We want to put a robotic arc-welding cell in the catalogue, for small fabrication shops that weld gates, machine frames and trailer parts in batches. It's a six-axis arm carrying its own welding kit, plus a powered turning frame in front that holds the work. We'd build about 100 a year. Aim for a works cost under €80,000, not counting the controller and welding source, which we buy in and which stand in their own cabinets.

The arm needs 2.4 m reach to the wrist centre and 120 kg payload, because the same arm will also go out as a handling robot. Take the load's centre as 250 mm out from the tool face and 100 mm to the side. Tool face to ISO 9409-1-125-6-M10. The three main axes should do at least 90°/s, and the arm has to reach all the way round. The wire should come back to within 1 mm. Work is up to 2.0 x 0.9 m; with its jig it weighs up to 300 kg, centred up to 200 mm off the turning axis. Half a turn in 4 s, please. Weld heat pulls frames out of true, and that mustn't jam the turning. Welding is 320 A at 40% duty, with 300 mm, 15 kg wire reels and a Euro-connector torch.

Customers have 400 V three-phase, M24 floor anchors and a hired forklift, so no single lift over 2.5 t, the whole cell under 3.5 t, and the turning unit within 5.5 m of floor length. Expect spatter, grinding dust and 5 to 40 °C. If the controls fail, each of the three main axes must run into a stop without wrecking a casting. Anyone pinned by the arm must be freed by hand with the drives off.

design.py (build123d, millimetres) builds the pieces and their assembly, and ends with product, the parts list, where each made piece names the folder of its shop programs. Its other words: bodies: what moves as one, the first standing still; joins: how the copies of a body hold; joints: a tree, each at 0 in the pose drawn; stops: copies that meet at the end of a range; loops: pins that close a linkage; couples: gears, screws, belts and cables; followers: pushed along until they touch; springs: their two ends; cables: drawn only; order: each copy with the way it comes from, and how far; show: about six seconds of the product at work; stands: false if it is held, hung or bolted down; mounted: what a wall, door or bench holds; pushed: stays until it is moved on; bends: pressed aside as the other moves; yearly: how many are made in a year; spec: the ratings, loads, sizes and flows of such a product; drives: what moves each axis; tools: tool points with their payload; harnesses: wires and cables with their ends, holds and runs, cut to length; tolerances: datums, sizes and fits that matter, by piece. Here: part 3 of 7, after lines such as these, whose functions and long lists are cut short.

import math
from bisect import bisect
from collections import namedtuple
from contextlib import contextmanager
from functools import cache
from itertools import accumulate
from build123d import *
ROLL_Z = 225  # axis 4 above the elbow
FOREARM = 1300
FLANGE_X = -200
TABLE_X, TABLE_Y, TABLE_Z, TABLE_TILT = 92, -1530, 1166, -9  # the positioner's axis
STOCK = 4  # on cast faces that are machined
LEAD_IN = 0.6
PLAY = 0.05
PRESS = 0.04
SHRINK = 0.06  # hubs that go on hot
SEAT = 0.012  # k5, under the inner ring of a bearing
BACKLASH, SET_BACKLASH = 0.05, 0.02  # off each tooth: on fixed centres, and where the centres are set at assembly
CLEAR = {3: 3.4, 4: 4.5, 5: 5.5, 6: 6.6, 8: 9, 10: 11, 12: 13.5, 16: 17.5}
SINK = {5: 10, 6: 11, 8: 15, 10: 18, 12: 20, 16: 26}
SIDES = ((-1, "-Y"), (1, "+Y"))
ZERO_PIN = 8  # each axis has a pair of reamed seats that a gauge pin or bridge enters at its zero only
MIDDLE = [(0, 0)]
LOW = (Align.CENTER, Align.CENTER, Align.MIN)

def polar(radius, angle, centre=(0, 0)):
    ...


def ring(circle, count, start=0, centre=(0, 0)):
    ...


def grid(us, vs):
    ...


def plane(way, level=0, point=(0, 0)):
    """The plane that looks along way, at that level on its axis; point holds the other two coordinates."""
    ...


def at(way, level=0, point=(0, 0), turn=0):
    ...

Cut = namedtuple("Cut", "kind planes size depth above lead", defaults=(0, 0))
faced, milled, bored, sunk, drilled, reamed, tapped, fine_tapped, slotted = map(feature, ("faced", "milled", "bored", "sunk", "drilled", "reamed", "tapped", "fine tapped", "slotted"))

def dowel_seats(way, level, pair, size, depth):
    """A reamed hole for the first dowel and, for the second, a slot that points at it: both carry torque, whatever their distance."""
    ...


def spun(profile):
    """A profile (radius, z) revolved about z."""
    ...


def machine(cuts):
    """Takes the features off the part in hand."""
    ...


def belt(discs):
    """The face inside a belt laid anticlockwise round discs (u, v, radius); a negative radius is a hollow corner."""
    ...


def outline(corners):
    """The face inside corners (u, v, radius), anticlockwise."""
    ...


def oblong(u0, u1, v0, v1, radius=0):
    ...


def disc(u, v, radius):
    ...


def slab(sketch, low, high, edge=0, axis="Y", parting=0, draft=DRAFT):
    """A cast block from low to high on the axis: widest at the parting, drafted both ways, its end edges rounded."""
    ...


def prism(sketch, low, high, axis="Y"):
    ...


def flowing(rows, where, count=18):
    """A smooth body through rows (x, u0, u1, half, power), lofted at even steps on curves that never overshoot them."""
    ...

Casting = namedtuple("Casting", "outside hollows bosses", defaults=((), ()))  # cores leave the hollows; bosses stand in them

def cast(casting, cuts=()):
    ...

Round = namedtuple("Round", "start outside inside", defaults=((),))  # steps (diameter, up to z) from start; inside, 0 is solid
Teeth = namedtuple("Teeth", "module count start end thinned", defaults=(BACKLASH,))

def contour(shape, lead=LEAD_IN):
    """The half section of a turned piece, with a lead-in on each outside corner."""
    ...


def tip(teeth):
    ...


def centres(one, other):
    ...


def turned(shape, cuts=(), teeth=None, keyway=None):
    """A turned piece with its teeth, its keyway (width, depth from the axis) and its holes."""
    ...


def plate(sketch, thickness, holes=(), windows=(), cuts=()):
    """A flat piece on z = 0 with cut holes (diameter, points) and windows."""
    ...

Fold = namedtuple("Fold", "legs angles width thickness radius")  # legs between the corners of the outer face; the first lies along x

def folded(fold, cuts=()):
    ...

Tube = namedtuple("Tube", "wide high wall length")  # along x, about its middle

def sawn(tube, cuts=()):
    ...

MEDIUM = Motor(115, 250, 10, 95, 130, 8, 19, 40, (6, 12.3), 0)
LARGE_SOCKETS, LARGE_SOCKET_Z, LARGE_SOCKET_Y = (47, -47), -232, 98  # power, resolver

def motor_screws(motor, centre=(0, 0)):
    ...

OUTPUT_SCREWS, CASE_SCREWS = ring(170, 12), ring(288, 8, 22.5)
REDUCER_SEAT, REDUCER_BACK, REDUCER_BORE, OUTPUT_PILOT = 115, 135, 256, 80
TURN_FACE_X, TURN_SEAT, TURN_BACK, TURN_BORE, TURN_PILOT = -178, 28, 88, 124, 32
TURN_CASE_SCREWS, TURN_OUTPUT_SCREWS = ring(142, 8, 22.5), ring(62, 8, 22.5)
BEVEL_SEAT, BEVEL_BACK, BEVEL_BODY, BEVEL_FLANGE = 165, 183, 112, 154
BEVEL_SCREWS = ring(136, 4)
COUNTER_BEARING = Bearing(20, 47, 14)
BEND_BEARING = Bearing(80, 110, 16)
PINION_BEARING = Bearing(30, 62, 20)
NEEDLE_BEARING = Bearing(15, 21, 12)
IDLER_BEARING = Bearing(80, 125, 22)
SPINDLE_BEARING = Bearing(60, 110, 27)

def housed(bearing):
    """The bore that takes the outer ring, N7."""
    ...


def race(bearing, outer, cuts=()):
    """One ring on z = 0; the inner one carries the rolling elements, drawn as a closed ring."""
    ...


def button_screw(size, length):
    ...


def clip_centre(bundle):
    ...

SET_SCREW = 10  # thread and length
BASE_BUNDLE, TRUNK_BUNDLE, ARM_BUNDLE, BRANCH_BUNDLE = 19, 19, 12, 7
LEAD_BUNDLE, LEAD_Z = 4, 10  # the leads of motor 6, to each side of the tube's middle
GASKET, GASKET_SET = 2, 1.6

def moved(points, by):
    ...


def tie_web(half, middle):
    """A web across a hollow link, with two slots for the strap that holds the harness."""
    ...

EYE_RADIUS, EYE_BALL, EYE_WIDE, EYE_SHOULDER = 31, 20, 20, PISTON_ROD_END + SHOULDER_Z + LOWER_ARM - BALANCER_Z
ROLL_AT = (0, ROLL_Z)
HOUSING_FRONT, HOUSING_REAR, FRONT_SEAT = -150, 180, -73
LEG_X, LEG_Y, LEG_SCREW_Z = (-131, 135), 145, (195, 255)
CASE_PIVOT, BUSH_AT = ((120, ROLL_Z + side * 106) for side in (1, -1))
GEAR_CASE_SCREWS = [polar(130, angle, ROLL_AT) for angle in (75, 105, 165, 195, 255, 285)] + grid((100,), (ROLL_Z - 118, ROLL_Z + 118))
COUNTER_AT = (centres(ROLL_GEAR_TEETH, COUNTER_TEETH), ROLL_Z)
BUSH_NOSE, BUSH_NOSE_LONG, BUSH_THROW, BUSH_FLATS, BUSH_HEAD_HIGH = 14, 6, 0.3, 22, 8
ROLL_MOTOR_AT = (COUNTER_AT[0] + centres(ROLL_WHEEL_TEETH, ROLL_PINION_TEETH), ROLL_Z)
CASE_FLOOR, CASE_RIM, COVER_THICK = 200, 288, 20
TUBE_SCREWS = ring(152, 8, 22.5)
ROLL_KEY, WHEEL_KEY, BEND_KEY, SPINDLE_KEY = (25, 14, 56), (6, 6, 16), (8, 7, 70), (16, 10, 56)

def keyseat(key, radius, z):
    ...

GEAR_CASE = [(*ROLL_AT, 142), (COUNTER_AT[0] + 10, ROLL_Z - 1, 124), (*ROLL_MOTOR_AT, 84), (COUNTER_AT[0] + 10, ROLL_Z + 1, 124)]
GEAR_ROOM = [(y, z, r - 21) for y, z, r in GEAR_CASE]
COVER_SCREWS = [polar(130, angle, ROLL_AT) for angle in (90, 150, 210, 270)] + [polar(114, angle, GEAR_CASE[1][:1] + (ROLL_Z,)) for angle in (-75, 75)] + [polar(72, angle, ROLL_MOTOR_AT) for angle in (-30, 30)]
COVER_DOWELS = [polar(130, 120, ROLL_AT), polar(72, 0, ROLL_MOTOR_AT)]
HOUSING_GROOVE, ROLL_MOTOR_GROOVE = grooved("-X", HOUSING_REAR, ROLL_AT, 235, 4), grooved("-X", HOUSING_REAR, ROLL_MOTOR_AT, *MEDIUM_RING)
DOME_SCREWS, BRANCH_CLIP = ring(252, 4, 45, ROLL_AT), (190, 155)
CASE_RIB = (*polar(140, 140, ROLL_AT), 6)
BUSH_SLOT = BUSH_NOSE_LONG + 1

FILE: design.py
GEAR_CASE_CUTS = [
    *(drilled(way, level, GEAR_CASE_SCREWS, CLEAR[8], (CASE_RIM - HOUSING_REAR) / 2 + 1) for way, level in (("-X", HOUSING_REAR), ("+X", CASE_RIM))),
    faced("-X", HOUSING_REAR, [(90, ROLL_Z)], (480, 300), 0, STOCK + 1),
    bored("-X", HOUSING_REAR, [ROLL_MOTOR_AT], MEDIUM.pilot, 22, lead=LEAD_IN),
    tapped("-X", HOUSING_REAR, motor_screws(MEDIUM, ROLL_MOTOR_AT), 8, 17),
    HOUSING_GROOVE, ROLL_MOTOR_GROOVE,
    reamed("-X", HOUSING_REAR, [CASE_PIVOT], 10, 13),
    slotted("-X", HOUSING_REAR, [BUSH_AT], (BUSH_NOSE, BUSH_NOSE + 4), BUSH_SLOT),
    tapped("-X", HOUSING_REAR + BUSH_SLOT, [BUSH_AT], 8, 18),
    faced("+X", CASE_RIM, [(90, ROLL_Z)], (480, 300), 0, STOCK + 1),
    bored("+X", CASE_FLOOR, [COUNTER_AT], housed(COUNTER_BEARING), COUNTER_BEARING.wide, lead=LEAD_IN),
    milled("+X", CASE_FLOOR - COUNTER_BEARING.wide, [COUNTER_AT], 38, 1),
    tapped("+X", CASE_RIM, COVER_SCREWS, 6, 17),
    reamed("+X", CASE_RIM, COVER_DOWELS, 8, 12),
]
GEAR_COVER_PORTS = tapped("+Z", COVER_THICK, [(200, ROLL_Z + 50), (125, ROLL_Z - 92)], 12, 25)  # fill, drain
GEAR_COVER_HOLES = drilled("+Z", COVER_THICK - 7, COVER_SCREWS, CLEAR[6], 14, 7)
GEAR_CASE_HOLES = drilled("+Z", COVER_THICK - 11, GEAR_CASE_SCREWS, CLEAR[8], 10, 11)
GEAR_COVER_CUTS = [
    GEAR_COVER_HOLES, GEAR_CASE_HOLES,
    sunk("+Z", COVER_THICK, GEAR_CASE_SCREWS, 14, 11),
    bored("-Z", 0, [COUNTER_AT], housed(COUNTER_BEARING), COUNTER_BEARING.wide, lead=LEAD_IN),
    milled("-Z", COUNTER_BEARING.wide, [COUNTER_AT], 38, 1),
    bored("-Z", 0, [ROLL_AT], 46, COVER_THICK + 0.5),
    sunk("-Z", 0, [ROLL_MOTOR_AT], NEEDLE_BEARING.outside - 0.5, 15),
    bored("-Z", 0, [ROLL_MOTOR_AT], NEEDLE_BEARING.outside - PRESS, NEEDLE_BEARING.wide + 1, lead=LEAD_IN),  # R7, for a drawn cup in aluminium
    sunk("+Z", COVER_THICK, COVER_SCREWS, SINK[6], 7),
    tapped("+Z", COVER_THICK, DOME_SCREWS, 6, 13),
    tapped("+Z", COVER_THICK, [BRANCH_CLIP], 6, 13),
    *dowel_seats("-Z", 0, COVER_DOWELS[::-1], 8, 12),
    GEAR_COVER_PORTS,
]


@cache
def gear_case_casting():
    front = HOUSING_REAR - STOCK
    room = slab(belt(GEAR_ROOM), CASE_FLOOR, CASE_RIM + 40, 5, "X", CASE_RIM + 40, 0.7)
    bosses = [slab(disc(*point, 11), CASE_FLOOR - 1, CASE_FLOOR + 9, 2, "X", CASE_FLOOR - 1, 5) for point in motor_screws(MEDIUM, ROLL_MOTOR_AT)]
    bosses += [slab(disc(*point, 12), CASE_FLOOR - 1, CASE_FLOOR + 16, 2, "X", CASE_FLOOR - 1, 5) for point in (CASE_PIVOT, BUSH_AT)]
    opening = [slab(disc(*ROLL_AT, radius), front - 30, level + 10, 0, "X", front) for radius, level in ((72, CASE_FLOOR), (87, HOUSING_REAR))]
    body, rib = (slab(face, front, CASE_RIM + STOCK, 0, "X", front, 1) for face in (belt(GEAR_CASE), disc(*CASE_RIB)))
    return Casting(body + rib, [room, *opening], bosses)


def make_gear_case():
    return cast(gear_case_casting(), GEAR_CASE_CUTS)


def make_gear_cover():
    return plate(belt([(y, z, r - 2) for y, z, r in GEAR_CASE]), COVER_THICK, cuts=GEAR_COVER_CUTS)


DOME = [(0, 0, 0), (136, 0, 0), (135, 10, 3), (104, 40, 8), (84, 44, 5), (78, 72, 30), (50, 104, 25), (0, 106, 0)]
DOME_ROOM = [(0, -30, 0), (128, -30, 0), (129, 0, 0), (128, 9, 3), (101, 35, 6), (80, 39, 8), (73, 70, 28), (48, 99, 22), (0, 101, 0)]
DOME_SLOT = (-20, 20, -170, -30, 15)
DOME_HOLES = drilled("+Z", 14, ring(252, 4, 45), CLEAR[6], 15)
CABLE_DOME_CUTS = [sunk("+Z", 14, ring(252, 4, 45), 13, 0, 16), DOME_HOLES]


@cache
def cable_dome_casting():
    with BuildPart() as outside:
        revolve(Plane.XZ * outline(DOME), Axis.Z)
    with BuildPart() as room:
        revolve(Plane.XZ * outline(DOME_ROOM), Axis.Z)
        add(slab(oblong(*DOME_SLOT), -20, 120, 0, "Z"))
    return Casting(outside.part, [room.part], [slab(disc(p.origin.X, p.origin.Y, 9), 0, 28, 0, "Z", draft=2) for p in DOME_HOLES.planes])


def make_cable_dome():
    return cast(cable_dome_casting(), CABLE_DOME_CUTS)


# ================================================================ arm tube and wrist; origin at the wrist centre, x to the rear
WRIST_X, TUBE_END = 440, FOREARM + HOUSING_FRONT
COVER_Y, COVER_HALF, COVER_HIGH = 110, 48, 20
TUBE_SIDE = [(0, 420), (98, 420), (97, 560), (94, 900), (91, 1170), (0, 1170)]
TUBE_ROOM = [(0, 300), (80, 370), (80, 700), (77, 1106), (45, 1118), (45, 1220), (0, 1260)]
JOINT_HALF, JOINT_SCREWS, JOINT_DOWEL = 98, grid((-80, 80), (-80, 80)), [(56, 83)]
PLUG_X, PLUG_WELL, PLUG_WELL_DEEP = 545, (-62, 62, -25, 25, 8), 5
TUBE_PADS = [(715, 878, -108, 0, 8), (952, 1036, -106, 0, 8), (815, 870, 0, 104, 8), (985, 1036, 0, 102, 8)]
TUBE_WINDOW, TUBE_BRIDGE = (684, 850, -38, 38, 25), (900, 8)
TUBE_CLIPS = [(650, -clip_centre(BRANCH_BUNDLE)[0]), *((455, side * (LEAD_Z + clip_centre(LEAD_BUNDLE)[0])) for side in (-1, 1))]
COVER_SEAM, TUBE_EARTH = 906, (575, 34)
TUBE_COVER_SCREWS = grid((470, 670, 880), (-36, 36)), grid((930, 1120), (-36, 36))
POST_X, POST_Z = 458, 103
JOINT_THREADS = tapped("-X", WRIST_X, JOINT_SCREWS, 12, 38)
ARM_TUBE_CUTS = [
    JOINT_THREADS,
    faced("-X", WRIST_X, MIDDLE, (230, 210), 0, STOCK + 1),
    bored("-X", WRIST_X, MIDDLE, 168, 6, lead=LEAD_IN),
    milled("+X", TUBE_END, MIDDLE, 250, 0, STOCK + 2),
    bored("+X", TUBE_END, MIDDLE, 100, 6, lead=LEAD_IN),
    tapped("+X", TUBE_END, TUBE_SCREWS, 12, 24),
    tapped("-Y", -COVER_Y, TUBE_COVER_SCREWS[0] + TUBE_COVER_SCREWS[1], 5, 12),
    tapped("-Y", -COVER_Y, [*TUBE_CLIPS, TUBE_EARTH], 6, 13),
    tapped("+Z", POST_Z, [(POST_X, 0)], 10, 19),
    reamed("-X", WRIST_X, JOINT_DOWEL, 8, 12),
    reamed("-Z", -91, [(1125, 0)], ZERO_PIN, 12, 1),
]


def joint_flange(low, high):
    with BuildPart() as flange:
        add(prism(outline([(-JOINT_HALF, -JOINT_HALF + 2, 20), (0, -JOINT_HALF - 1, 0), (JOINT_HALF, -JOINT_HALF + 2, 20),
                           (JOINT_HALF, JOINT_HALF - 2, 20), (0, JOINT_HALF + 1, 0), (-JOINT_HALF, JOINT_HALF - 2, 20)]), low - 1, high + 1, "X"))
        add(slab(oblong(low, high, -150, 150), -120, 120, draft=1), mode=Mode.INTERSECT)
    return flange.part


@cache
def arm_tube_casting():
    with BuildPart() as outside:
        add(at("+X") * spun(TUBE_SIDE))
        add(joint_flange(WRIST_X - 20, WRIST_X + 34))
        add(slab(oblong(WRIST_X - 20, TUBE_END + 20, -COVER_HALF - 2, COVER_HALF + 2), -COVER_Y, 0))
        add(slab(oblong(WRIST_X - STOCK, TUBE_END + STOCK, -150, 150), -120, 120, draft=1), mode=Mode.INTERSECT)
        well = Pos(PLUG_X, 0) * oblong(*PLUG_WELL)
        add(slab(well, -COVER_Y - 1, PLUG_WELL_DEEP - COVER_Y, 2, parting=-COVER_Y - 1, draft=10), mode=Mode.SUBTRACT)
        for pad in TUBE_PADS:
            add(slab(oblong(*pad), -48, 48, 4))
        add(slab(oblong(POST_X - 14, POST_X + 14, 0, POST_Z), -15, 15, draft=1))
    return Casting(outside.part, [at("+X") * spun(TUBE_ROOM), slab(oblong(*TUBE_WINDOW), -150, 0)], [at("+Z", TUBE_BRIDGE[1], (TUBE_BRIDGE[0], 0), 90) * tie_web(84, 0)])


def make_arm_tube():
    return cast(arm_tube_casting(), ARM_TUBE_CUTS)


COVER_SHEET = 2
TUBE_COVER_SPANS = (WRIST_X + 1, COVER_SEAM - 0.5), (COVER_SEAM + 0.5, TUBE_END - 6)
TUBE_COVERS = [Fold((COVER_HIGH, 2 * COVER_HALF - 2, COVER_HIGH), (90, 90), end - start, COVER_SHEET, 2) for start, end in TUBE_COVER_SPANS]
TUBE_COVER_CUTS = [[drilled("+X", COVER_HIGH, [(x - sum(span) / 2, z + COVER_HALF - 1) for x, z in screws], CLEAR[5], 3)] for span, screws in zip(TUBE_COVER_SPANS, TUBE_COVER_SCREWS)]


def make_front_tube_cover():
    return folded(TUBE_COVERS[0], TUBE_COVER_CUTS[0])


def make_rear_tube_cover():
    return folded(TUBE_COVERS[1], TUBE_COVER_CUTS[1])


# Pinion, idler and final gear of axis 5 run in grease in the far cheek. The idler lies off the line of the other two: its pin slides
# on wide screw holes into both meshes until each has 0.04 at its tightest place, at 20 C, and is clamped there on retaining compound.
# That is 3.4 minutes, 4.3 with the gearbox; at 5 C the aluminium housing has taken 0.018 of each 0.04
BEND_GEAR_TEETH, IDLER_TEETH, BEND_PINION_TEETH = Teeth(2.5, 64, 106, 134, SET_BACKLASH), Teeth(2.5, 66, 107, 133, SET_BACKLASH), Teeth(2.5, 19, 106, 134, SET_BACKLASH)
IDLER_RISE = 10
IDLER_AT = (math.sqrt(centres(BEND_GEAR_TEETH, IDLER_TEETH) ** 2 - IDLER_RISE ** 2), IDLER_RISE)
PINION_AT = (IDLER_AT[0] + math.sqrt(centres(IDLER_TEETH, BEND_PINION_TEETH) ** 2 - IDLER_RISE ** 2), 0)
WRIST_GAP, WRIST_ROOT, GEAR_FLOOR, GEAR_RIM = 83, 178, 104, 139
BEND_SEAT_Y, TRUNNION_Y, TRUNNION_SCREWS = GEAR_FLOOR - BEND_BEARING.wide, 77, ring(58, 6, 30)
IDLER_SEAT_Y, IDLER_SCREWS = 109, ring(56, 8, 22.5)
PINION_BOSS, PINION_BOSS_Y, BEND_ZERO = 40, 72, [(-69, 0)]
PINION_SEAL, PINION_SEAL_Y = (PINION_BEARING.bore, 50, 7), 76  # under the open bearing, it keeps the grease in the cheek
# Three dowels carry the torque of axis 5 from gear to tilt housing: 14 kN each at the 1,250 N m that the gearbox can give
BEND_DOWELS, BEND_DOWEL_D, BEND_DOWEL_L, BEND_DOWEL_C, BEND_DOWEL_IN = ring(58, 3), 12, 40, 2.5, 18  # diameter, length, lead, depth in the housing
ALONG_X = Plane((0, 0, 0), (1, 0, 0), (0, -1, 0))
WRIST_ROWS = [(150, -100, 100, 100, 5), (215, -107, 107, 104, 4.5), (290, -106, 106, 104, 3.5), (350, -98, 98, 98, 2.2), (425, -95, 95, 95, 2.2)]
WRIST_ROOM = [(0, 196), (78, 196), (86, 204), (86, 300), (82, 350), (82, 400), (52, 410), (52, 500), (0, 550)]
NEAR_CHEEK = [(0, 0, 84), (135, -66, 36), (200, -60, 36), (200, 60, 36), (135, 66, 36)]
FAR_CHEEK = [(0, 0, 101), (IDLER_AT[0], -1, 105), (310, 0, 62), (IDLER_AT[0], 1, 105)]
WRIST_LID, WRIST_LID_THICK, WRIST_LID_SCREWS = (195, 355, -80, 80, 45), 4, grid((228, 322), (-64, 64))
WRIST_LID_SEAT = WRIST_LID_THICK + GASKET_SET - COVER_Y
GEAR_LID_SCREWS = [polar(92, angle) for angle in (100, 150, 210, 260)] + [(x, side * z) for x, z in ((100, 93), (235, 77), (300, 53)) for side, _ in SIDES] + [(355, 0)]
WRIST_COVER_SCREWS = ring(140, 4, 45) + grid((150, 385, 425), (-36, 36))
WRIST_DAMPERS = grid((0,), (-80, 80))
JOINT_SEAT_X = WRIST_X - 22
WRIST_HOUSING_CUTS = [
    faced("+Y", GEAR_RIM, [(135, 0)], (490, 220), 0, STOCK + 1),
    milled("+Y", GEAR_RIM, MIDDLE, 170, GEAR_RIM - GEAR_FLOOR),
    milled("+Y", GEAR_RIM, [IDLER_AT], 175, GEAR_RIM - GEAR_FLOOR),
    milled("+Y", GEAR_RIM, [PINION_AT], 70, GEAR_RIM - GEAR_FLOOR),
    bored("+Y", GEAR_FLOOR, MIDDLE, housed(BEND_BEARING), BEND_BEARING.wide, lead=LEAD_IN),
    tapped("+Y", GEAR_FLOOR, moved(IDLER_SCREWS, IDLER_AT), 10, 25),
    bored("+Y", GEAR_FLOOR, [PINION_AT], housed(PINION_BEARING), PINION_BEARING.wide, lead=LEAD_IN),
    bored("+Y", GEAR_FLOOR - PINION_BEARING.wide, [PINION_AT], PINION_SEAL[1], GEAR_FLOOR - PINION_BEARING.wide - PINION_SEAL_Y, lead=LEAD_IN),
    sunk("+Y", PINION_SEAL_Y, [PINION_AT], 42, PINION_SEAL_Y - PINION_BOSS_Y + 2),
    faced("-Y", -COVER_Y, [(180, 0)], (540, 220), 0, STOCK + 1),
    bored("-Y", -COVER_Y, MIDDLE, housed(BEND_BEARING), COVER_Y - BEND_SEAT_Y, lead=LEAD_IN),
    faced("-Y", WRIST_LID_SEAT, [(sum(WRIST_LID[:2]) / 2, 0)], (168, 220), 0, COVER_Y + WRIST_LID_SEAT),
    milled("-Y", WRIST_LID_SEAT, [PINION_AT], 70, 38),
    tapped("+Y", GEAR_RIM, GEAR_LID_SCREWS, 5, 13),
    tapped("-Y", -COVER_Y, WRIST_COVER_SCREWS, 5, 13),
    tapped("-Y", WRIST_LID_SEAT, WRIST_LID_SCREWS, 8, 17),
    milled("+X", WRIST_X, MIDDLE, 290, 0, STOCK + 1),
    milled("+X", PINION_AT[0] + BEVEL_SEAT, MIDDLE, BEVEL_FLANGE + 2, 0, 8),
    bored("+X", WRIST_X, MIDDLE, 168, 5, lead=LEAD_IN),
    bored("+X", PINION_AT[0] + BEVEL_SEAT, MIDDLE, BEVEL_BODY, 32, lead=LEAD_IN),
    tapped("+X", PINION_AT[0] + BEVEL_SEAT, BEVEL_SCREWS, 8, 19),
    drilled("+X", WRIST_X, JOINT_SCREWS, CLEAR[12], 24),
    reamed("+X", WRIST_X, JOINT_DOWEL, 8, 12),
    reamed("-Y", -COVER_Y, BEND_ZERO, ZERO_PIN, COVER_Y - WRIST_GAP + 1),
    tapped("-X", WRIST_ROOT, WRIST_DAMPERS, 6, 12),
]
CENTRING_RING = Round(WRIST_X - 5, [(168 - 2 * PLAY, WRIST_X + 5.8)], [(158, WRIST_X + 5.8)])


@cache
def wrist_housing_casting():
    with BuildPart() as outside:
        add(flowing(WRIST_ROWS, ALONG_X, 12))
        add(slab(belt(NEAR_CHEEK), -COVER_Y - STOCK, 0, 4))
        add(slab(belt(FAR_CHEEK), 0, GEAR_RIM + STOCK))
        add(slab(oblong(200, WRIST_X + STOCK, -COVER_HALF - 2, COVER_HALF + 2), -COVER_Y - STOCK, 0, draft=1))
        add(slab(oblong(WRIST_LID[0] - 3, WRIST_LID[1] + 3, -83, 83, 48), WRIST_LID_THICK - COVER_Y, 0))
        add(slab(oblong(WRIST_LID[0] - 3, WRIST_LID[1] + 3, -130, 130), -120, WRIST_LID_THICK - COVER_Y, parting=-120, draft=5), mode=Mode.SUBTRACT)
        add(joint_flange(WRIST_X - 24, WRIST_X + STOCK))
    gap = prism(oblong(-140, WRIST_ROOT, -150, 150), -WRIST_GAP, WRIST_GAP)
    gear_room = [slab(face, GEAR_FLOOR + STOCK, 190, parting=GEAR_FLOOR + STOCK) for face in (disc(0, 0, 81), belt([(*IDLER_AT, 82), (310, 0, 36)]))]
    seats = [prism(disc(y, z, 13.5), WRIST_X - 95, JOINT_SEAT_X, "X") for y, z in JOINT_SCREWS]
    return Casting(outside.part, [gap, slab(disc(0, 0, 51), -160, 190), at("+X") * spun(WRIST_ROOM), *gear_room, *seats],
                   [prism(disc(*PINION_AT, PINION_BOSS), PINION_BOSS_Y, BEND_SEAT_Y)])


def make_wrist_housing():
    return cast(wrist_housing_casting(), WRIST_HOUSING_CUTS)


def make_centring_ring():
    return turned(CENTRING_RING)


def make_wrist_lid():
    return plate(oblong(*WRIST_LID), WRIST_LID_THICK, [(CLEAR[8], WRIST_LID_SCREWS)])


def make_wrist_gasket():
    return plate(oblong(*WRIST_LID), GASKET, [(CLEAR[8], WRIST_LID_SCREWS), (70, [PINION_AT])])


GEAR_LID_THICK = 10
GEAR_LID_CUTS = [tapped("+Z", GEAR_LID_THICK, [(IDLER_AT[0], 50)], 12, 15), drilled("+Z", GEAR_LID_THICK, GEAR_LID_SCREWS, CLEAR[5], 11)]


def make_wrist_gear_lid():
    return plate(belt([(x, z, r - 3) for x, z, r in FAR_CHEEK]), GEAR_LID_THICK, cuts=GEAR_LID_CUTS)


COVER_WALL = 4
WRIST_COVER_PLAN = [(0, 0, 82), (95, -COVER_HALF - 30, -30), (WRIST_X, -COVER_HALF, 0), (WRIST_X, COVER_HALF, 0), (95, COVER_HALF + 30, -30)]
WRIST_COVER_ROOM = [(0, 0, 77), (95, -COVER_HALF - 30, -35), (WRIST_X + 40, 5 - COVER_HALF, 0), (WRIST_X + 40, COVER_HALF - 5, 0), (95, COVER_HALF + 30, -35)]
WRIST_COVER_HIGH, WRIST_COVER_STEP = 42, [(60, 62, 0), (200, COVER_HIGH, 40), (520, COVER_HIGH, 0), (520, 62, 0)]
WRIST_COVER_HOLES = drilled("+Z", 14, WRIST_COVER_SCREWS, CLEAR[5], 15)

WRIST_COVER_CUTS = [sunk("+Z", 14, WRIST_COVER_SCREWS, SINK[5], 0, WRIST_COVER_HIGH - 14), WRIST_COVER_HOLES]


@cache
def wrist_cover_casting():
    step = prism(outline(WRIST_COVER_STEP), -100, 100)
    with BuildPart() as outside:
        add(slab(belt(WRIST_COVER_PLAN), 0, WRIST_COVER_HIGH, 4, "Z", draft=1.5))
        add(step, mode=Mode.SUBTRACT)
    with BuildPart() as room:
        add(slab(belt(WRIST_COVER_ROOM), -25, WRIST_COVER_HIGH - COVER_WALL, 0, "Z", draft=1.5))
        add(Pos(0, 0, -COVER_WALL) * step, mode=Mode.SUBTRACT)
        with Locations(*WRIST_COVER_SCREWS):
            Cylinder(9, WRIST_COVER_HIGH, align=LOW, mode=Mode.SUBTRACT)
    return Casting(outside.part, [room.part])


def make_wrist_cover():
    return cast(wrist_cover_casting(), WRIST_COVER_CUTS)


BEND_GEAR = Round(TRUNNION_Y, [(BEND_BEARING.bore + SEAT, GEAR_FLOOR), (90, 106), (tip(BEND_GEAR_TEETH), 134)], [(0, 122), (120, 134)])
BEND_GEAR_CUTS = [drilled("+Z", 122, TRUNNION_SCREWS, CLEAR[10], 46), reamed("-Z", TRUNNION_Y, BEND_DOWELS, BEND_DOWEL_D, BEND_DOWEL_L - BEND_DOWEL_IN + 1)]
BEND_SHIM = Round(GEAR_FLOOR, [(90, 105)], [(80.5, 105)])  # peeled until the tilt housing has 0.02 to 0.07 of end play
LEAD_WAY = 34
TRUNNION = Round(TRUNNION_Y, [(BEND_BEARING.bore + SEAT, 105), (90, 109)], [(LEAD_WAY, 109)])
TRUNNION_CUTS = [sunk("+Z", 109, TRUNNION_SCREWS, 17, 12), drilled("+Z", 97, TRUNNION_SCREWS, CLEAR[10], 21)]
TRUNNION_LINER = Round(62, [(LEAD_WAY - 3, TRUNNION_Y), (LEAD_WAY + 2 * PRESS, 109), (40, 112)], [(26, 112)])
GROMMET_Y, GROMMET_THICK, GROMMET_PITCH = 56, 8, 5
IDLER = Round(107, [(tip(IDLER_TEETH), 133)], [(118, IDLER_SEAT_Y), (housed(IDLER_BEARING), 133)])
IDLER_PIN = Round(GEAR_FLOOR, [(IDLER_BEARING.bore + SEAT, IDLER_SEAT_Y + IDLER_BEARING.wide), (90, 135)])  # takes 25 kN at peak torque; its screws clamp it with 200
IDLER_PIN_CUTS = [sunk("+Z", 135, IDLER_SCREWS, SINK[10], 11), drilled("+Z", 124, IDLER_SCREWS, 12, 21)]
IDLER_SPACER = Round(GEAR_FLOOR, [(88, IDLER_SEAT_Y)], [(IDLER_BEARING.bore + 0.2, IDLER_SEAT_Y)])
BEND_PINION = Round(-45, [(PINION_BEARING.bore + SEAT, GEAR_FLOOR), (38, 106), (tip(BEND_PINION_TEETH), 134)])
BEND_KEYSEAT = 100
BEND_PINION_CUTS = [keyseat((*BEND_KEY[:2], BEND_KEYSEAT), PINION_BEARING.bore / 2, -10)]  # open to the end: the key goes in through the wrist lid


def make_bend_gear():
    return turned(BEND_GEAR, BEND_GEAR_CUTS, BEND_GEAR_TEETH)


def make_trunnion():
    return turned(TRUNNION, TRUNNION_CUTS)


def make_trunnion_liner():
    return turned(TRUNNION_LINER)


def make_idler():
    return turned(IDLER, teeth=IDLER_TEETH)


def make_idler_pin():
    return turned(IDLER_PIN, IDLER_PIN_CUTS)


def make_idler_spacer():
    return spun(contour(IDLER_SPACER, 0))


def make_bend_pinion():
    return turned(BEND_PINION, BEND_PINION_CUTS, BEND_PINION_TEETH)


TILT_FRONT, TILT_REAR, TILT_HALF = TURN_FACE_X + TURN_SEAT, 60, 80
TILT_SIDE = [(0, -170), (80, -170), (80, -92), (74, -80), (74, 80), (0, 80)]
TILT_ROOM, TILT_ROOM_HALF = [(0, -250), (59, -200), (59, -95), (61, -90), (61, 110), (0, 160)], 50
TILT_CAP_SCREWS = ring(135, 4, 45)
TILT_BACK_FACE = milled("+X", TILT_REAR, MIDDLE, 160, 0, STOCK + 1)
TILT_DOWEL_HOLES = reamed("+Y", TRUNNION_Y, BEND_DOWELS, BEND_DOWEL_D, BEND_DOWEL_IN + 1)
TILT_HOUSING_CUTS = [
    milled("-X", TILT_FRONT, MIDDLE, 170, 0, STOCK + 1),
    bored("-X", TILT_FRONT, MIDDLE, TURN_BORE, 62, lead=LEAD_IN),
    tapped("-X", TILT_FRONT, TURN_CASE_SCREWS, 6, 13),
    TILT_BACK_FACE,
    tapped("+X", TILT_REAR, TILT_CAP_SCREWS, 5, 12),
    *(cut for side, way in SIDES for cut in (
        milled(way, side * TILT_HALF, MIDDLE, 108, 0, STOCK),
        bored(way, side * TILT_HALF, MIDDLE, BEND_BEARING.bore + PLAY, TILT_HALF - TRUNNION_Y, lead=LEAD_IN),
        tapped(way, side * TRUNNION_Y, TRUNNION_SCREWS, 10, 18))),
    TILT_DOWEL_HOLES,
    sunk("-Y", -TRUNNION_Y, MIDDLE, LEAD_WAY, 30),
    reamed("-Y", -73, BEND_ZERO, ZERO_PIN, 7, 1),
    reamed("+Z", TILT_HALF - 1, [(-125, 0)], ZERO_PIN, 10, 1),
]
TILT_CAP = Round(TILT_REAR, [(148, TILT_REAR + 6), (124, 112)], [(118, 108), (0, 112)])
TILT_CAP_CUTS = [drilled("+Z", TILT_REAR + 6, TILT_CAP_SCREWS, CLEAR[5], 7)]


@cache
def tilt_housing_casting():
    with BuildPart() as outside:
        add(at("+X") * spun(TILT_SIDE))
        add(slab(oblong(TILT_FRONT - STOCK, TILT_REAR + STOCK, -100, 100), -100, 100, draft=1), mode=Mode.INTERSECT)
        add(slab(disc(0, 0, 52), -TILT_HALF - STOCK, TILT_HALF + STOCK))
    with BuildPart() as room:
        add(at("+X") * spun(TILT_ROOM))
        for side, _ in SIDES:
            add(prism(oblong(-48, 48, -60, 60), *sorted((side * TILT_ROOM_HALF, side * TILT_HALF))), mode=Mode.SUBTRACT)
    return Casting(outside.part, [room.part])


def make_tilt_housing():
    return cast(tilt_housing_casting(), TILT_HOUSING_CUTS)


def make_tilt_cap():
    return turned(TILT_CAP, TILT_CAP_CUTS)


# ISO 9409-1-125-6-M10: six M10 on 125, dowel 10 H7, recess 80 H7 x 8, outside 160 h8
TOOL_SCREWS, TOOL_DOWEL, TOOL_PILOT, TOOL_RIM = ring(125, 6), [polar(62.5, 90)], 80, 160
FLANGE_THICK = TURN_FACE_X - FLANGE_X
TOOL_RECESS_Z, TOOL_SCREW_Z = FLANGE_THICK - 8, 5.5
TOOL_FLANGE = Round(0, [(TOOL_RIM, FLANGE_THICK)], [(TURN_PILOT, TOOL_RECESS_Z), (TOOL_PILOT, FLANGE_THICK)])
TOOL_FLANGE_HOLES = drilled("+Z", TOOL_SCREW_Z, TURN_OUTPUT_SCREWS, CLEAR[8], 7)
TOOL_FLANGE_CUTS = [sunk("+Z", TOOL_RECESS_Z, TURN_OUTPUT_SCREWS, SINK[8], TOOL_RECESS_Z - TOOL_SCREW_Z), TOOL_FLANGE_HOLES, tapped("+Z", FLANGE_THICK, TOOL_SCREWS, 10, 26),
                    reamed("+Z", FLANGE_THICK, TOOL_DOWEL, 10, 10), reamed("-Y", 1 - TOOL_RIM / 2, [(0, FLANGE_THICK / 2)], ZERO_PIN, 10, 1)]
ADAPTER_THICK, MOUNT_SCREWS = 12, ring(50, 4, 45)
TORCH_ADAPTER = Round(-5, [(TOOL_PILOT - PLAY, 0), (148, ADAPTER_THICK)])  # insulates the torch from the arm
TORCH_ADAPTER_CUTS = [drilled("+Z", ADAPTER_THICK, TOOL_SCREWS, CLEAR[10], ADAPTER_THICK + 1), tapped("+Z", ADAPTER_THICK, MOUNT_SCREWS, 6, 20), reamed("+Z", ADAPTER_THICK, TOOL_DOWEL, 10, 14)]


def make_tool_flange():
    return turned(TOOL_FLANGE, TOOL_FLANGE_CUTS)


def make_torch_adapter():
    return turned(TORCH_ADAPTER, TORCH_ADAPTER_CUTS)


# ================================================================ welding kit
MOUNT = Round(0, [(76, 9), (70, 12), (76, 22)])
MOUNT_HOLES = drilled("+Z", 8, MOUNT_SCREWS, CLEAR[6], 9)
HOLDER_X = FLANGE_X - ADAPTER_THICK - MOUNT.outside[-1][1]
HOLDER_ARM = [(HOLDER_X, -14, 0), (HOLDER_X, 14, 0), (-300, 44, 30), (-350, 86, 0), (-372, 90, 0), (-376, 104, 0), (-394, 102, 0), (-378, 56, 20), (-305, 8, 40)]
HOLDER_CLAMP, HOLDER_SWITCH = (-402, -372, 100, 148, 4), (-346, -316, 52, 86, 3)
TORCH_CLAMP, TORCH_HEEL, TORCH_RISE = (-387, 122), 170, 20
TORCH_NECK, TORCH_BEND, TORCH_SWEEP, TORCH_NOZZLE = 25, 90, 40, 85
TORCH_END = polar(TORCH_HEEL, TORCH_RISE, TORCH_CLAMP)
TORCH_STAY = [(-362, 96, 0), (-226, 66, 0), (-216, 70, 0), (-218, 172, 0), (-246, 164, 0), (-230, 78, 0), (-356, 104, 0), (-356, 128, 0), (-362, 126, 0)]
POST_HIGH, POST_RING = 180, (52, 20)
FEEDER_SIDE, FEEDER_Y = [(-148, 388, 0), (46, 388, 0), (48, 708, 4), (-112, 706, 4), (-162, 545, 400)], (-160, 10)
FEEDER_NOSE = [(-176, 392, 6), (-140, 392, 0), (-108, 702, 0), (-160, 702, 14), (-198, 560, 300)]
FEEDER_SCREWS, EURO_AT = grid((-110, 20), (-85, -10)), (-80, 465)
FEEDER_SIDE_SCREWS = [(-122, 402), (32, 402), (35, 530)]
FEEDER_INLETS = [(-125, 605, 22, 40), (-120, 556, 36, 70), (-115, 503, 44, 110), (-130, 465, 16, 40), (-130, 436, 16, 40)]  # y, z, diameter, length: gas, control, current, water
DECK, DECK_Z, DECK_THICK = (-150, 300, -145, 145, 4), 383, 5
FEEDER_RAIL, BOOM, RAIL_X = Tube(40, 25, 2, 520), Tube(40, 25, 2, 450), 110
FEEDER_RAIL_CUTS = [drilled("+Y", FEEDER_RAIL.wide / 2, grid((145, 245), (0,)), CLEAR[8], FEEDER_RAIL.wide + 1)]
HOSE_Y, BOOM_END = FEEDER_RAIL.wide / 2 - LEG_Y, RAIL_X + FEEDER_RAIL.length / 2 + BOOM.length
# Two straps hold the supply sleeve and the gas hose on the boom; they leave it between the cheeks of a saddle, over round bars
SUPPLY_SLEEVE, GAS_HOSE, STRAP_WIDE, STRAP_THICK, STRAP_XS = 40, 10, 20, 1.5, (BOOM_END - 115, BOOM_END - 55)
SADDLE_RADIUS, SADDLE_RIM, SADDLE_LAP, SADDLE_THICK, SADDLE_BAR, SADDLE_ANGLES = 110, 138, 28, 3, 12, range(70, -71, -28)
SADDLE_AT = (BOOM_END, DECK_Z - SADDLE_RADIUS)
LEG, LEG_THICK = (-17, 17, 165, DECK_Z - 8, 2), 8
SPOOL_AT, SPOOL_Y, SPOOL_PLATE = (245, 625), 25, (95, 285, DECK_Z + DECK_THICK, 668, 3)
SPOOL_SCREWS, SPOOL_PLATE_THICK = ring(50, 3, 60), 8
SPOOL = Round(0, [(110, 2), (160, 4), (205, 6), (250, 8), (296, 14), (314, 116), (296, 124)])
SPOOL_THREADS = tapped("-Z", 0, SPOOL_SCREWS, 8, 18)
NOSE_SCREWS, INLET_SCREWS = [(-162, (-75, 412)), (-134, (-75, 676))], grid((-90,), (428, 618))
NOSE_HOLES, INLET_HOLES = [drilled("-X", x, [point], CLEAR[6], 14) for x, point in NOSE_SCREWS], drilled("+X", 52, INLET_SCREWS, CLEAR[6], 8)
FEEDER_THREADS = [tapped("-Z", DECK_Z + DECK_THICK, FEEDER_SCREWS, 6, 12), tapped("+X", 48, INLET_SCREWS, 6, 12), *(tapped("-X", x + 11, [point], 6, 13, 3) for x, point in NOSE_SCREWS)]


def make_collision_mount():
    return turned(MOUNT, [sunk("+Z", 22, MOUNT_SCREWS, SINK[6], 14), MOUNT_HOLES])


def torch_axis(start, end, diameter):
    return Pos(TORCH_CLAMP[0], 0, TORCH_CLAMP[1]) * Rot(0, -TORCH_RISE, 0) * prism(disc(0, 0, diameter / 2), start, end, "X")


def make_torch_holder():
    with BuildPart() as holder:
        add(prism(outline(HOLDER_ARM), -10, 10))
        add(prism(oblong(*HOLDER_CLAMP), -16, 16))
        add(prism(oblong(*HOLDER_SWITCH), -22, 0))
        add(torch_axis(-40, 40, 16), mode=Mode.SUBTRACT)
    return holder.part


def make_torch():
    root = polar(-TORCH_NECK, TORCH_RISE, TORCH_CLAMP)
    with BuildPart() as torch:
        with BuildLine(Plane.XZ):
            CenterArc(polar(TORCH_BEND, TORCH_RISE - 90, root), TORCH_BEND, TORCH_RISE + 90, TORCH_SWEEP)
        neck = torch.pending_edges[0]
        with BuildSketch(Plane(neck @ 0, z_dir=neck % 0)):
            Circle(7)
        sweep()
        add(Plane(neck @ 1, z_dir=neck % 1).location * spun([(0, 0), (7, 0), (7, 25), (10, 25), (10, 70), (8, TORCH_NOZZLE), (6.5, TORCH_NOZZLE), (6.5, 60), (3, 60), (3, TORCH_NOZZLE), (0, TORCH_NOZZLE)]))
        add([torch_axis(-TORCH_NECK, 30, 16), torch_axis(26, TORCH_HEEL, 22), prism(outline(TORCH_STAY), -3, 3)])
    return torch.part


def make_lead_post():
    with BuildPart() as post:
        add(turned(Round(-16, [(10, 0), (26, 16), *((30 - 9 * (k % 2), 24 + 8 * k) for k in range(14)), (34, POST_HIGH)])))
        with Locations(at("+X", -20, (0, POST_HIGH + POST_RING[0] - 8))):
            add(turned(Round(0, [(2 * POST_RING[0], 40)], [(POST_RING[1], 40)])))
    return post.part


def make_wire_feeder():
    with BuildPart() as feeder:
        add(prism(outline(FEEDER_SIDE), *FEEDER_Y))
        add([at(way, y, point) * button_screw(6, 2) for (_, way), y in zip(SIDES, FEEDER_Y) for point in FEEDER_SIDE_SCREWS])
        machine(FEEDER_THREADS)
    return feeder.part


def make_feeder_front():
    with BuildPart() as front:
        add(slab(outline(FEEDER_NOSE), FEEDER_Y[0] + 4, FEEDER_Y[1] - 4, parting=-75))
        add(prism(outline(FEEDER_SIDE), *FEEDER_Y), mode=Mode.SUBTRACT)
        add(at("-X", -170, EURO_AT) * turned(Round(0, [(52, 40), (34, 110), (24, 135)])))  # Euro connector
        machine([*NOSE_HOLES, *(sunk("-X", x, [point], SINK[6], 0, 45) for x, point in NOSE_SCREWS)])
    return front.part


def make_feeder_inlets():
    with BuildPart() as panel:
        add(prism(oblong(44, 52, 415, 630), FEEDER_Y[0] + 10, FEEDER_Y[0] + 80))
        for y, z, diameter, length in FEEDER_INLETS:
            add(at("+X", 50, (y, z)) * turned(Round(0, [(0.7 * diameter, 12), (diameter, 0.7 * length), (0.7 * diameter, length)])))
        add(prism(outline(FEEDER_SIDE), *FEEDER_Y), mode=Mode.SUBTRACT)
        machine([INLET_HOLES])
    return panel.part


def make_feeder_deck():
    return plate(oblong(*DECK), DECK_THICK, [(CLEAR[6], FEEDER_SCREWS)])


def make_feeder_rail():
    return sawn(FEEDER_RAIL, FEEDER_RAIL_CUTS)


def make_hose_boom():
    return sawn(BOOM)


def make_saddle_cheek():
    return plate((disc(0, 0, SADDLE_RIM) - disc(0, 0, SADDLE_RADIUS - BOOM.high + 4)) & oblong(-SADDLE_LAP, 200, -200, 200), SADDLE_THICK)


def make_saddle_bar():
    with BuildPart() as bar:
        Cylinder(SADDLE_BAR / 2, BOOM.wide)
    return bar.part


def make_hose_strap():
    corner = 2 * BOOM.wall
    sleeve = (0, SUPPLY_SLEEVE / 2, SUPPLY_SLEEVE / 2)
    held = [*((side * (BOOM.wide / 2 - corner), corner - BOOM.high, corner) for side, _ in SIDES), sleeve, (0, SUPPLY_SLEEVE + GAS_HOSE / 2, GAS_HOSE / 2), sleeve]
    return plate(belt([(y, z, r + STRAP_THICK) for y, z, r in held]), STRAP_WIDE, windows=[belt(held)])


def make_feeder_leg():
    return plate(oblong(*LEG), LEG_THICK, [(CLEAR[8], grid((0,), LEG_SCREW_Z))])


def make_spool_plate():
    return plate(oblong(*SPOOL_PLATE), SPOOL_PLATE_THICK, [(CLEAR[8], moved(SPOOL_SCREWS, SPOOL_AT))])


# ================================================================ positioner; a cabinet's x runs outward from its inner wall
STOCK_GAP, CABINET_HALF, CABINET_TOP, CABINET_KNEE = 2900, 333, 1418, 1040
HEAD_LONG, TAIL_LONG, CABINET_SLOPE = 920, 720, 200
BLOCK, BLOCK_LID, SHIM = Tube(200, 100, 10, 300), (-157, 157, -105, 105, 3), 5
FOOT_PLATE, FOOT_THICK, FOOT_HOLE = (-60, 60, -100, 100, 4), 12, [(0, 55)]
# An M24 floor anchor holds each block. Drill, anchor, nut and socket go down through a wide hole in its top, beside the foot
BLOCK_ANCHOR, ANCHOR_WAY = [(100, 50)], 56
BLOCK_CUTS = [drilled("+Z", BLOCK.high / 2, FOOT_HOLE, CLEAR[16], BLOCK.wall + 1), milled("+Z", BLOCK.high / 2, BLOCK_ANCHOR, ANCHOR_WAY, BLOCK.wall + 1),
              drilled("-Z", -BLOCK.high / 2, BLOCK_ANCHOR, 26, BLOCK.wall + 1)]
RAIL = Tube(100, 150, 5, STOCK_GAP + HEAD_LONG + TAIL_LONG + 20)
RAIL_Y = 330
CROSS_TUBE, CROSS_X, CROSS_PITCH, CROSS_COUNT = Tube(120, 60, 4, 2 * RAIL_Y + RAIL.wide), -2306, 883, 6
FOOT_Z = BLOCK.high + SHIM
RAIL_Z = FOOT_Z + FOOT_THICK + CROSS_TUBE.high
PAD_Z, PAD_THICK, SOLE_THICK = RAIL_Z + RAIL.high, 15, 12
SOLE_TOP = PAD_Z + PAD_THICK + SOLE_THICK
WALL, SKIN, DOOR = 10, 5, 2
SOLE_HALF, SOLE_SCREW_X, SOLE_SCREW_Y = 372, (70, 360, 650), 356
PAD = (0, TAIL_LONG, -42, 42, 2)
PAD_CUTS = [tapped("+Z", PAD_THICK, grid(SOLE_SCREW_X, (SOLE_SCREW_Y - RAIL_Y,)), 12, 20)]
AXIS_AT = (0, TABLE_Z)
UNIT_BOLTS, UNIT_FLANGE, UNIT_SIDE = grid((-71.5, 71.5), (-71.5, 71.5)), 20, 175  # UCF212
UNIT_HIGH, UNIT_RACE_Z, UNIT_SLEEVE = 48, 29 - SPINDLE_BEARING.wide / 2, Round(3.6, [(76, 68.7)], [(SPINDLE_BEARING.bore, 68.7)])
UNIT_SET_SCREWS = [tapped(way, 38, [(0, 59)], SET_SCREW, 9) for way in ("+X", "+Y")]
HEAD_DOOR, TAIL_DOOR, DOOR_LAP = (143, 745, 459, 900), (82, 650, 450, 965), 24
DOOR_SPANS = {HEAD_DOOR: 2, TAIL_DOOR: 3}  # between the screws of each edge
FILTER_AT, FILTER_HALF = (444, 680), 100
LOUVRE, LOUVRE_AT, LOUVRE_PITCH, LOUVRE_COUNT = (36, 10, 4), (195, 605), (57, 15.5), (7, 11)
HUB_X, RETURN_X, COUPLING_X = -85, 90, 200
# The hubs go on hot, up to shoulders. The spindles slide in their bearings until the set screws lock them
HUB_LONG, HUB_SEAT, JOURNAL = 80, 55, SPINDLE_BEARING.bore - 0.02
HEAD_SPINDLE = Round(HUB_X + 6, [(HUB_SEAT + SHRINK, HUB_X + HUB_LONG), (JOURNAL, COUPLING_X - HUB_LONG), (HUB_SEAT + SHRINK, COUPLING_X - 6)])
TAIL_SPINDLE = Round(HUB_X + 6, [(HUB_SEAT + SHRINK, HUB_X + HUB_LONG), (JOURNAL, RETURN_X)])
SPINDLE_KEYS = (HUB_X + 44, COUPLING_X - 44)
SPINDLE_CUTS = [keyseat(SPINDLE_KEY, HUB_SEAT / 2, z) for z in SPINDLE_KEYS]
TAIL_SPINDLE_CUTS = [SPINDLE_CUTS[0], tapped("+Z", RETURN_X, MIDDLE, 16, 28)]
SPINDLE_HUB, HUB_KEYWAY = Round(0, [(204, 30), (110, HUB_LONG)], [(OUTPUT_PILOT, 5), (HUB_SEAT, HUB_LONG)]), (16, 31.8)
HUB_WAY, TAIL_DRAW = 116, 12  # the tail hub draws back into its wall while the frame is hung
FRAME_DOWELS, TABLE_ZERO = grid((-62, 62), (0,)), [(0, -170)]
SPINDLE_HUB_CUTS = [tapped("-Z", 0, OUTPUT_SCREWS, 16, 35), reamed("-Z", 0, FRAME_DOWELS, 12, 16)]
FACEPLATE_RADIUS, FACEPLATE_CHORD, FACEPLATE_THICK = 210, 97, 20
FACEPLATE_SCREWS = [p for p in OUTPUT_SCREWS if 1 < abs(p[1]) < 50]  # between the lugs
FACEPLATE_PILOT = Round(-4.5, [(OUTPUT_PILOT - PLAY, 0), (25 + PRESS, FACEPLATE_THICK), (24, 42)])
FACEPLATE_CUTS = [reamed("+Z", FACEPLATE_THICK, points, size, FACEPLATE_THICK + 1) for points, size in ((MIDDLE, 25), (FRAME_DOWELS[1:], 12), (TABLE_ZERO, ZERO_PIN))]
INNER_WALL_CUTS = [reamed("+Z", WALL, moved(TABLE_ZERO, AXIS_AT), ZERO_PIN, WALL + 1)]
FRAME_TUBE, FRAME_POST = Tube(100, 100, 5, 2528), Tube(100, 100, 5, 1000)
LUG_Z, LUG_THICK = 72, 15
LUG = [(0, -38, 2), (STOCK_GAP / 2 + HUB_X - FACEPLATE_THICK - FRAME_TUBE.length / 2, -60, 2)]
JIG_X, JIG_UPRIGHT, JIG_RUNG, RUNG_Z = -925, Tube(40, 40, 2, 1200), Tube(40, 40, 4, 192), (-580, -475, 475, 580)
JIG_SEAT, JIG_BLOCK, JIG_BLOCK_THICK = (-35, 35, -45, 45, 2), (-15, 15, -58, 52, 2), 10
JIG_HALF = (JIG_RUNG.length + JIG_UPRIGHT.wide) / 2
JIG_BLOCK_CUTS = [tapped("+Z", JIG_BLOCK_THICK, MIDDLE, 6, 13)]
WORK_BAR, WORK_PITCH, WORK_BRACE, WORK_ANGLE = Tube(25, 25, 1.5, 425), 355, Tube(25, 25, 1.5, 820), 61
WORK_SCREWS = grid((-JIG_HALF, JIG_HALF), (0,))
WORK_BAR_HOLES = drilled("-Y", WORK_BAR.wide / 2 - WORK_BAR.wall, WORK_SCREWS, CLEAR[6], 3)
WORK_BAR_CUTS = [drilled("-Y", -WORK_BAR.wide / 2, WORK_SCREWS, SINK[6], 3), WORK_BAR_HOLES]


def door_screws(door):
    spans = DOOR_SPANS[door]
    xs, zs = ([round(low + DOOR_LAP / 2 + (high - low - DOOR_LAP) * k / spans, 1) for k in range(spans + 1)] for low, high in (door[:2], door[2:]))
    return grid(xs[::spans], zs) + grid(xs[1:-1], zs[::spans])


HEAD_SIDE_CUTS, TAIL_SIDE_CUTS = ([tapped("+Z", SKIN, door_screws(door), 5, 8)] for door in (HEAD_DOOR, TAIL_DOOR))
SLOPE_ANGLE = math.degrees(math.atan2(CABINET_TOP - CABINET_KNEE, CABINET_SLOPE))
# The hoods are screwed onto cleats, last: the drive goes in from above, on a hoist
SLOPE_LONG = math.hypot(CABINET_SLOPE, CABINET_TOP - CABINET_KNEE)
HEAD_HOOD, TAIL_HOOD = (Fold((SLOPE_LONG, long - CABINET_SLOPE - WALL - 1), (SLOPE_ANGLE,), 2 * (CABINET_HALF - SKIN - 1), SKIN, 6) for long in (HEAD_LONG, TAIL_LONG))
CLEAT_HALF, CLEAT_WIDE, CLEAT_THICK, CLEAT_SCREWS = 165, 26, 8, grid((-142, 142), (0,))
CLEAT_CUTS = [tapped("+Z", CLEAT_THICK, CLEAT_SCREWS, 6, CLEAT_THICK + 3)]
BACK_GLANDS = [(y, SOLE_TOP + 150) for y in (*LARGE_SOCKETS, 0)]
HEAD_BACK_CUTS = [fine_tapped("+Z", SKIN, BACK_GLANDS[:1], 20, 9), fine_tapped("+Z", SKIN, BACK_GLANDS[1:], 12, 9)]  # motor; resolver and earth
TAIL_BACK_CUTS = [fine_tapped("+Z", SKIN, BACK_GLANDS[:2], 20, 9)]  # welding return


def cleat_faces(hood):
    """The outer face of a hood over each cleat: a pair on the slope and a pair on the top."""
    legs = (Pos(SLOPE_LONG / 2, 0, 0), Pos(SLOPE_LONG, 0, 0) * Rot(0, -SLOPE_ANGLE, 0) * Pos(hood.legs[1] - CLEAT_HALF - 2, 0, 0))
    return [[leg * at("-Z", 0, (0, side * (CABINET_HALF - SKIN - CLEAT_WIDE / 2))) for side, _ in SIDES] for leg in legs]


HEAD_HOOD_CUTS, TAIL_HOOD_CUTS = ([Cut("drilled", [plane(Plane(face), 0, p) for face in pair for p in CLEAT_SCREWS], 7, SKIN + 1) for pair in cleat_faces(hood)]
                                  for hood in (HEAD_HOOD, TAIL_HOOD))
# Frame and spindles are one rotor on two self-aligning bearings, so no weld pull binds them. The drive hangs on the head spindle and follows it.
# Its torque goes by a plate and a post to a link with two rod ends, which lies near the bearing's plane and so hardly bends the spindle:
# 7.5 kN at peak torque. The bulkhead stands 5 mm clear of the reducer, and holds it only until the frame is hung
BULKHEAD_X, BULKHEAD_GAP, BULKHEAD_WINDOW, BULKHEAD_EARTH = 240, 5, (-285, 285, 440, 940, 40), (0, 400)
HEAD_BULKHEAD_CUTS = [tapped("+Z", WALL, [BULKHEAD_EARTH], 6, WALL + 3)]
LINK_X, LINK_DROP, LINK_SPAN, LINK_BAR = 65, 400, 240, 40
DRIVE_PLATE, DRIVE_PLATE_THICK, DRIVE_SEAT = [(0, 0, 175), (0, -LINK_DROP, 60)], 25, 24
DRIVE_PLATE_X, POST_SCREWS = COUPLING_X + REDUCER_SEAT - DRIVE_SEAT, ring(46, 4, 45)
DRIVE_PLATE_CUTS = [milled("+Z", DRIVE_PLATE_THICK, MIDDLE, 326, DRIVE_PLATE_THICK - DRIVE_SEAT), bored("+Z", DRIVE_SEAT, MIDDLE, REDUCER_BORE, DRIVE_PLATE_THICK, lead=LEAD_IN),
                    tapped("+Z", DRIVE_SEAT, CASE_SCREWS, 16, DRIVE_SEAT + 6), drilled("+Z", DRIVE_PLATE_THICK, moved(POST_SCREWS, (0, -LINK_DROP)), CLEAR[12], DRIVE_PLATE_THICK + 1)]
DRIVE_POST, LINK_BOSS = (Round(0, [(bar, long - EYE_WIDE / 2)]) for bar, long in ((70, DRIVE_PLATE_X - LINK_X), (60, LINK_X - WALL)))
PIN_SEAT_CUTS = [reamed("-Z", 0, MIDDLE, 25, 15), tapped("-Z", 0, MIDDLE, 12, 40)]
DRIVE_POST_CUTS = [*PIN_SEAT_CUTS, tapped("+Z", DRIVE_POST.outside[0][1], POST_SCREWS, 12, 28)]
TORQUE_LINK = (EYE_SHOULDER, LINK_SPAN - EYE_SHOULDER)
TORQUE_LINK_CUTS = [tapped(way, level, MIDDLE, 24, 46) for way, level in zip(("-Z", "+Z"), TORQUE_LINK)]

# The welding current leaves the tail spindle by a rotary coupling, past the bearings; its torque arm insulates, and slides on its post
RETURN_FACE, TORQUE_ARM_THICK, TORQUE_POST_AT = 52, 10, (0, 120)
RETURN_STUD = Round(-24, [(16, 0), (44, 12), (30 - PLAY, RETURN_FACE + 0.1), (38, 60)])
RETURN_CASE = Round(12.1, [(100, RETURN_FACE)], [(30, RETURN_FACE)])
TORQUE_ARM_SCREWS = grid((-20, 20), (32,))
RETURN_THREADS = [tapped("+Z", RETURN_FACE, grid((25, -25), (-25,)), 10, 18), tapped("+Z", RETURN_FACE, TORQUE_ARM_SCREWS, 8, 14)]
TORQUE_ARM = [(-32, 20, 3), (32, 20, 3), (32, 42, 10), (20, 140, 12), (-20, 140, 12), (-32, 42, 10)]
TORQUE_POST = (20, WALL, RETURN_X + RETURN_FACE + 30)  # diameter, from, to


def sole(long):
    return plate(oblong(-8, long + 8, -SOLE_HALF, SOLE_HALF, 4), SOLE_THICK, [(CLEAR[12], grid(SOLE_SCREW_X, (-SOLE_SCREW_Y, SOLE_SCREW_Y)))], [oblong(380, long - 50, -270, 270, 30)])


def cabinet_side(long, door, cuts):
    corners = [(WALL, SOLE_TOP, 0), (long, SOLE_TOP, 0), (long, CABINET_KNEE, 11), (long - CABINET_SLOPE, CABINET_TOP, 11), (WALL, CABINET_TOP, 0)]
    return plate(outline(corners), SKIN, windows=[oblong(*(v + DOOR_LAP * way for v, way in zip(door, (1, -1, 1, -1))), 10)], cuts=cuts)


def make_packing_block():
    return sawn(BLOCK, BLOCK_CUTS)


def make_packing_plate():
    return plate(oblong(*BLOCK_LID), SHIM, [(CLEAR[16], FOOT_HOLE), (ANCHOR_WAY, BLOCK_ANCHOR)])


def make_foot_plate():
    return plate(oblong(*FOOT_PLATE), FOOT_THICK, [(18, FOOT_HOLE)])


def make_cross_tube():
    return sawn(CROSS_TUBE)


def make_bed_rail():
    return sawn(RAIL)


def make_bed_pad():
    return plate(oblong(*PAD), PAD_THICK, cuts=PAD_CUTS)


def make_head_sole():
    return sole(HEAD_LONG)


def make_tail_sole():
    return sole(TAIL_LONG)


def make_head_side():
    return cabinet_side(HEAD_LONG, HEAD_DOOR, HEAD_SIDE_CUTS)


def make_tail_side():
    return cabinet_side(TAIL_LONG, TAIL_DOOR, TAIL_SIDE_CUTS)


def make_head_hood():
    return folded(HEAD_HOOD, HEAD_HOOD_CUTS)


def make_tail_hood():
    return folded(TAIL_HOOD, TAIL_HOOD_CUTS)


def make_hood_cleat():
    return plate(oblong(-CLEAT_HALF, CLEAT_HALF, -CLEAT_WIDE / 2, CLEAT_WIDE / 2), CLEAT_THICK, cuts=CLEAT_CUTS)


def cabinet_back(cuts):
    return plate(oblong(SKIN - CABINET_HALF, CABINET_HALF - SKIN, SOLE_TOP, CABINET_KNEE - 3), SKIN, cuts=cuts)


def make_head_back():
    return cabinet_back(HEAD_BACK_CUTS)


def make_tail_back():
    return cabinet_back(TAIL_BACK_CUTS)


def make_inner_wall():
    return plate(oblong(-CABINET_HALF, CABINET_HALF, SOLE_TOP, CABINET_TOP), WALL, [(HUB_WAY, [AXIS_AT]), (CLEAR[16], moved(UNIT_BOLTS, AXIS_AT))], cuts=INNER_WALL_CUTS)


def make_head_bulkhead():
    return plate(oblong(SKIN - CABINET_HALF, CABINET_HALF - SKIN, SOLE_TOP, TABLE_Z + 200), WALL, [(REDUCER_BORE + 2 * BULKHEAD_GAP, [AXIS_AT])], [oblong(*BULKHEAD_WINDOW)], HEAD_BULKHEAD_CUTS)


def make_drive_plate():
    return plate(belt(DRIVE_PLATE), DRIVE_PLATE_THICK, cuts=DRIVE_PLATE_CUTS)


def make_drive_post():
    return turned(DRIVE_POST, DRIVE_POST_CUTS)


def make_link_boss():
    return turned(LINK_BOSS, PIN_SEAT_CUTS)


def make_torque_link():
    with BuildPart() as link:
        add(prism(disc(0, 0, LINK_BAR / 2), *TORQUE_LINK, "Z"))
        machine(TORQUE_LINK_CUTS)
    return link.part


def make_head_door():
    return plate(oblong(*HEAD_DOOR, 8), DOOR, [(CLEAR[5], door_screws(HEAD_DOOR))], [Pos(*FILTER_AT) * oblong(-88, 88, -88, 88)])


def make_tail_door():
    long, wide, high = LOUVRE
    with BuildPart() as hood:
        add(prism(outline([(-long / 2, 0, 0), (long / 2, 0, 0), (long / 2 - high, high, 0), (high - long / 2, high, 0)]), -wide / 2, wide / 2))
        add(prism(outline([(-wide / 2, 0, 0), (wide / 2, 0, 0), (-wide / 2, high, 0)]), -long / 2, long / 2, "X"), mode=Mode.INTERSECT)
    spots = grid(*([start + pitch * k for k in range(count)] for start, pitch, count in zip(LOUVRE_AT, LOUVRE_PITCH, LOUVRE_COUNT)))
    with BuildPart() as door:
        add(plate(oblong(*TAIL_DOOR), DOOR, [(CLEAR[5], door_screws(TAIL_DOOR))]))
        add([Pos(x, y, DOOR) * hood.part for x, y in spots])
        add([Pos(x, y, 0) * hood.part for x, y in spots], mode=Mode.SUBTRACT)
    return door.part


def make_air_filter():
    with BuildPart() as grille:
        add(prism(oblong(-FILTER_HALF, FILTER_HALF, -FILTER_HALF, FILTER_HALF, 6), 0, 6, "Z"))
        add(prism(oblong(-87.8, 87.8, -87.8, 87.8), -18, 0, "Z"))
        add(prism(oblong(-88.5, 88.5, -10, 10), -DOOR - 3, -DOOR - 0.05, "Z"))
        with Locations((0, 0, 6)):
            with GridLocations(11, 0, 15, 1):
                Box(6, 160, 8, mode=Mode.SUBTRACT)
    return grille.part


def make_flange_bearing_housing():
    with BuildPart() as housing:
        add(plate(oblong(-UNIT_SIDE / 2, UNIT_SIDE / 2, -UNIT_SIDE / 2, UNIT_SIDE / 2, 16), UNIT_FLANGE, [(19, UNIT_BOLTS), (104, MIDDLE)]))
        add(turned(Round(10, [(135, UNIT_HIGH)], [(108, UNIT_HIGH)])))
        add(Pos(0, 0, UNIT_RACE_Z) * race(SPINDLE_BEARING, True))
    return housing.part


def make_flange_bearing_insert():
    with BuildPart() as insert:
        add([turned(UNIT_SLEEVE), Pos(0, 0, UNIT_RACE_Z) * race(SPINDLE_BEARING, False)])
        machine(UNIT_SET_SCREWS)
    return insert.part


def make_torque_arm():
    return plate(outline(TORQUE_ARM), TORQUE_ARM_THICK, [(CLEAR[8], TORQUE_ARM_SCREWS)], [Pos(*TORQUE_POST_AT) * oblong(-10.3, 10.3, -13, 13, 10)])


def make_torque_post():
    with BuildPart() as post:
        add(prism(disc(0, 0, TORQUE_POST[0] / 2), *TORQUE_POST[1:], "Z"))
    return post.part


def make_head_spindle():
    return turned(HEAD_SPINDLE, SPINDLE_CUTS)
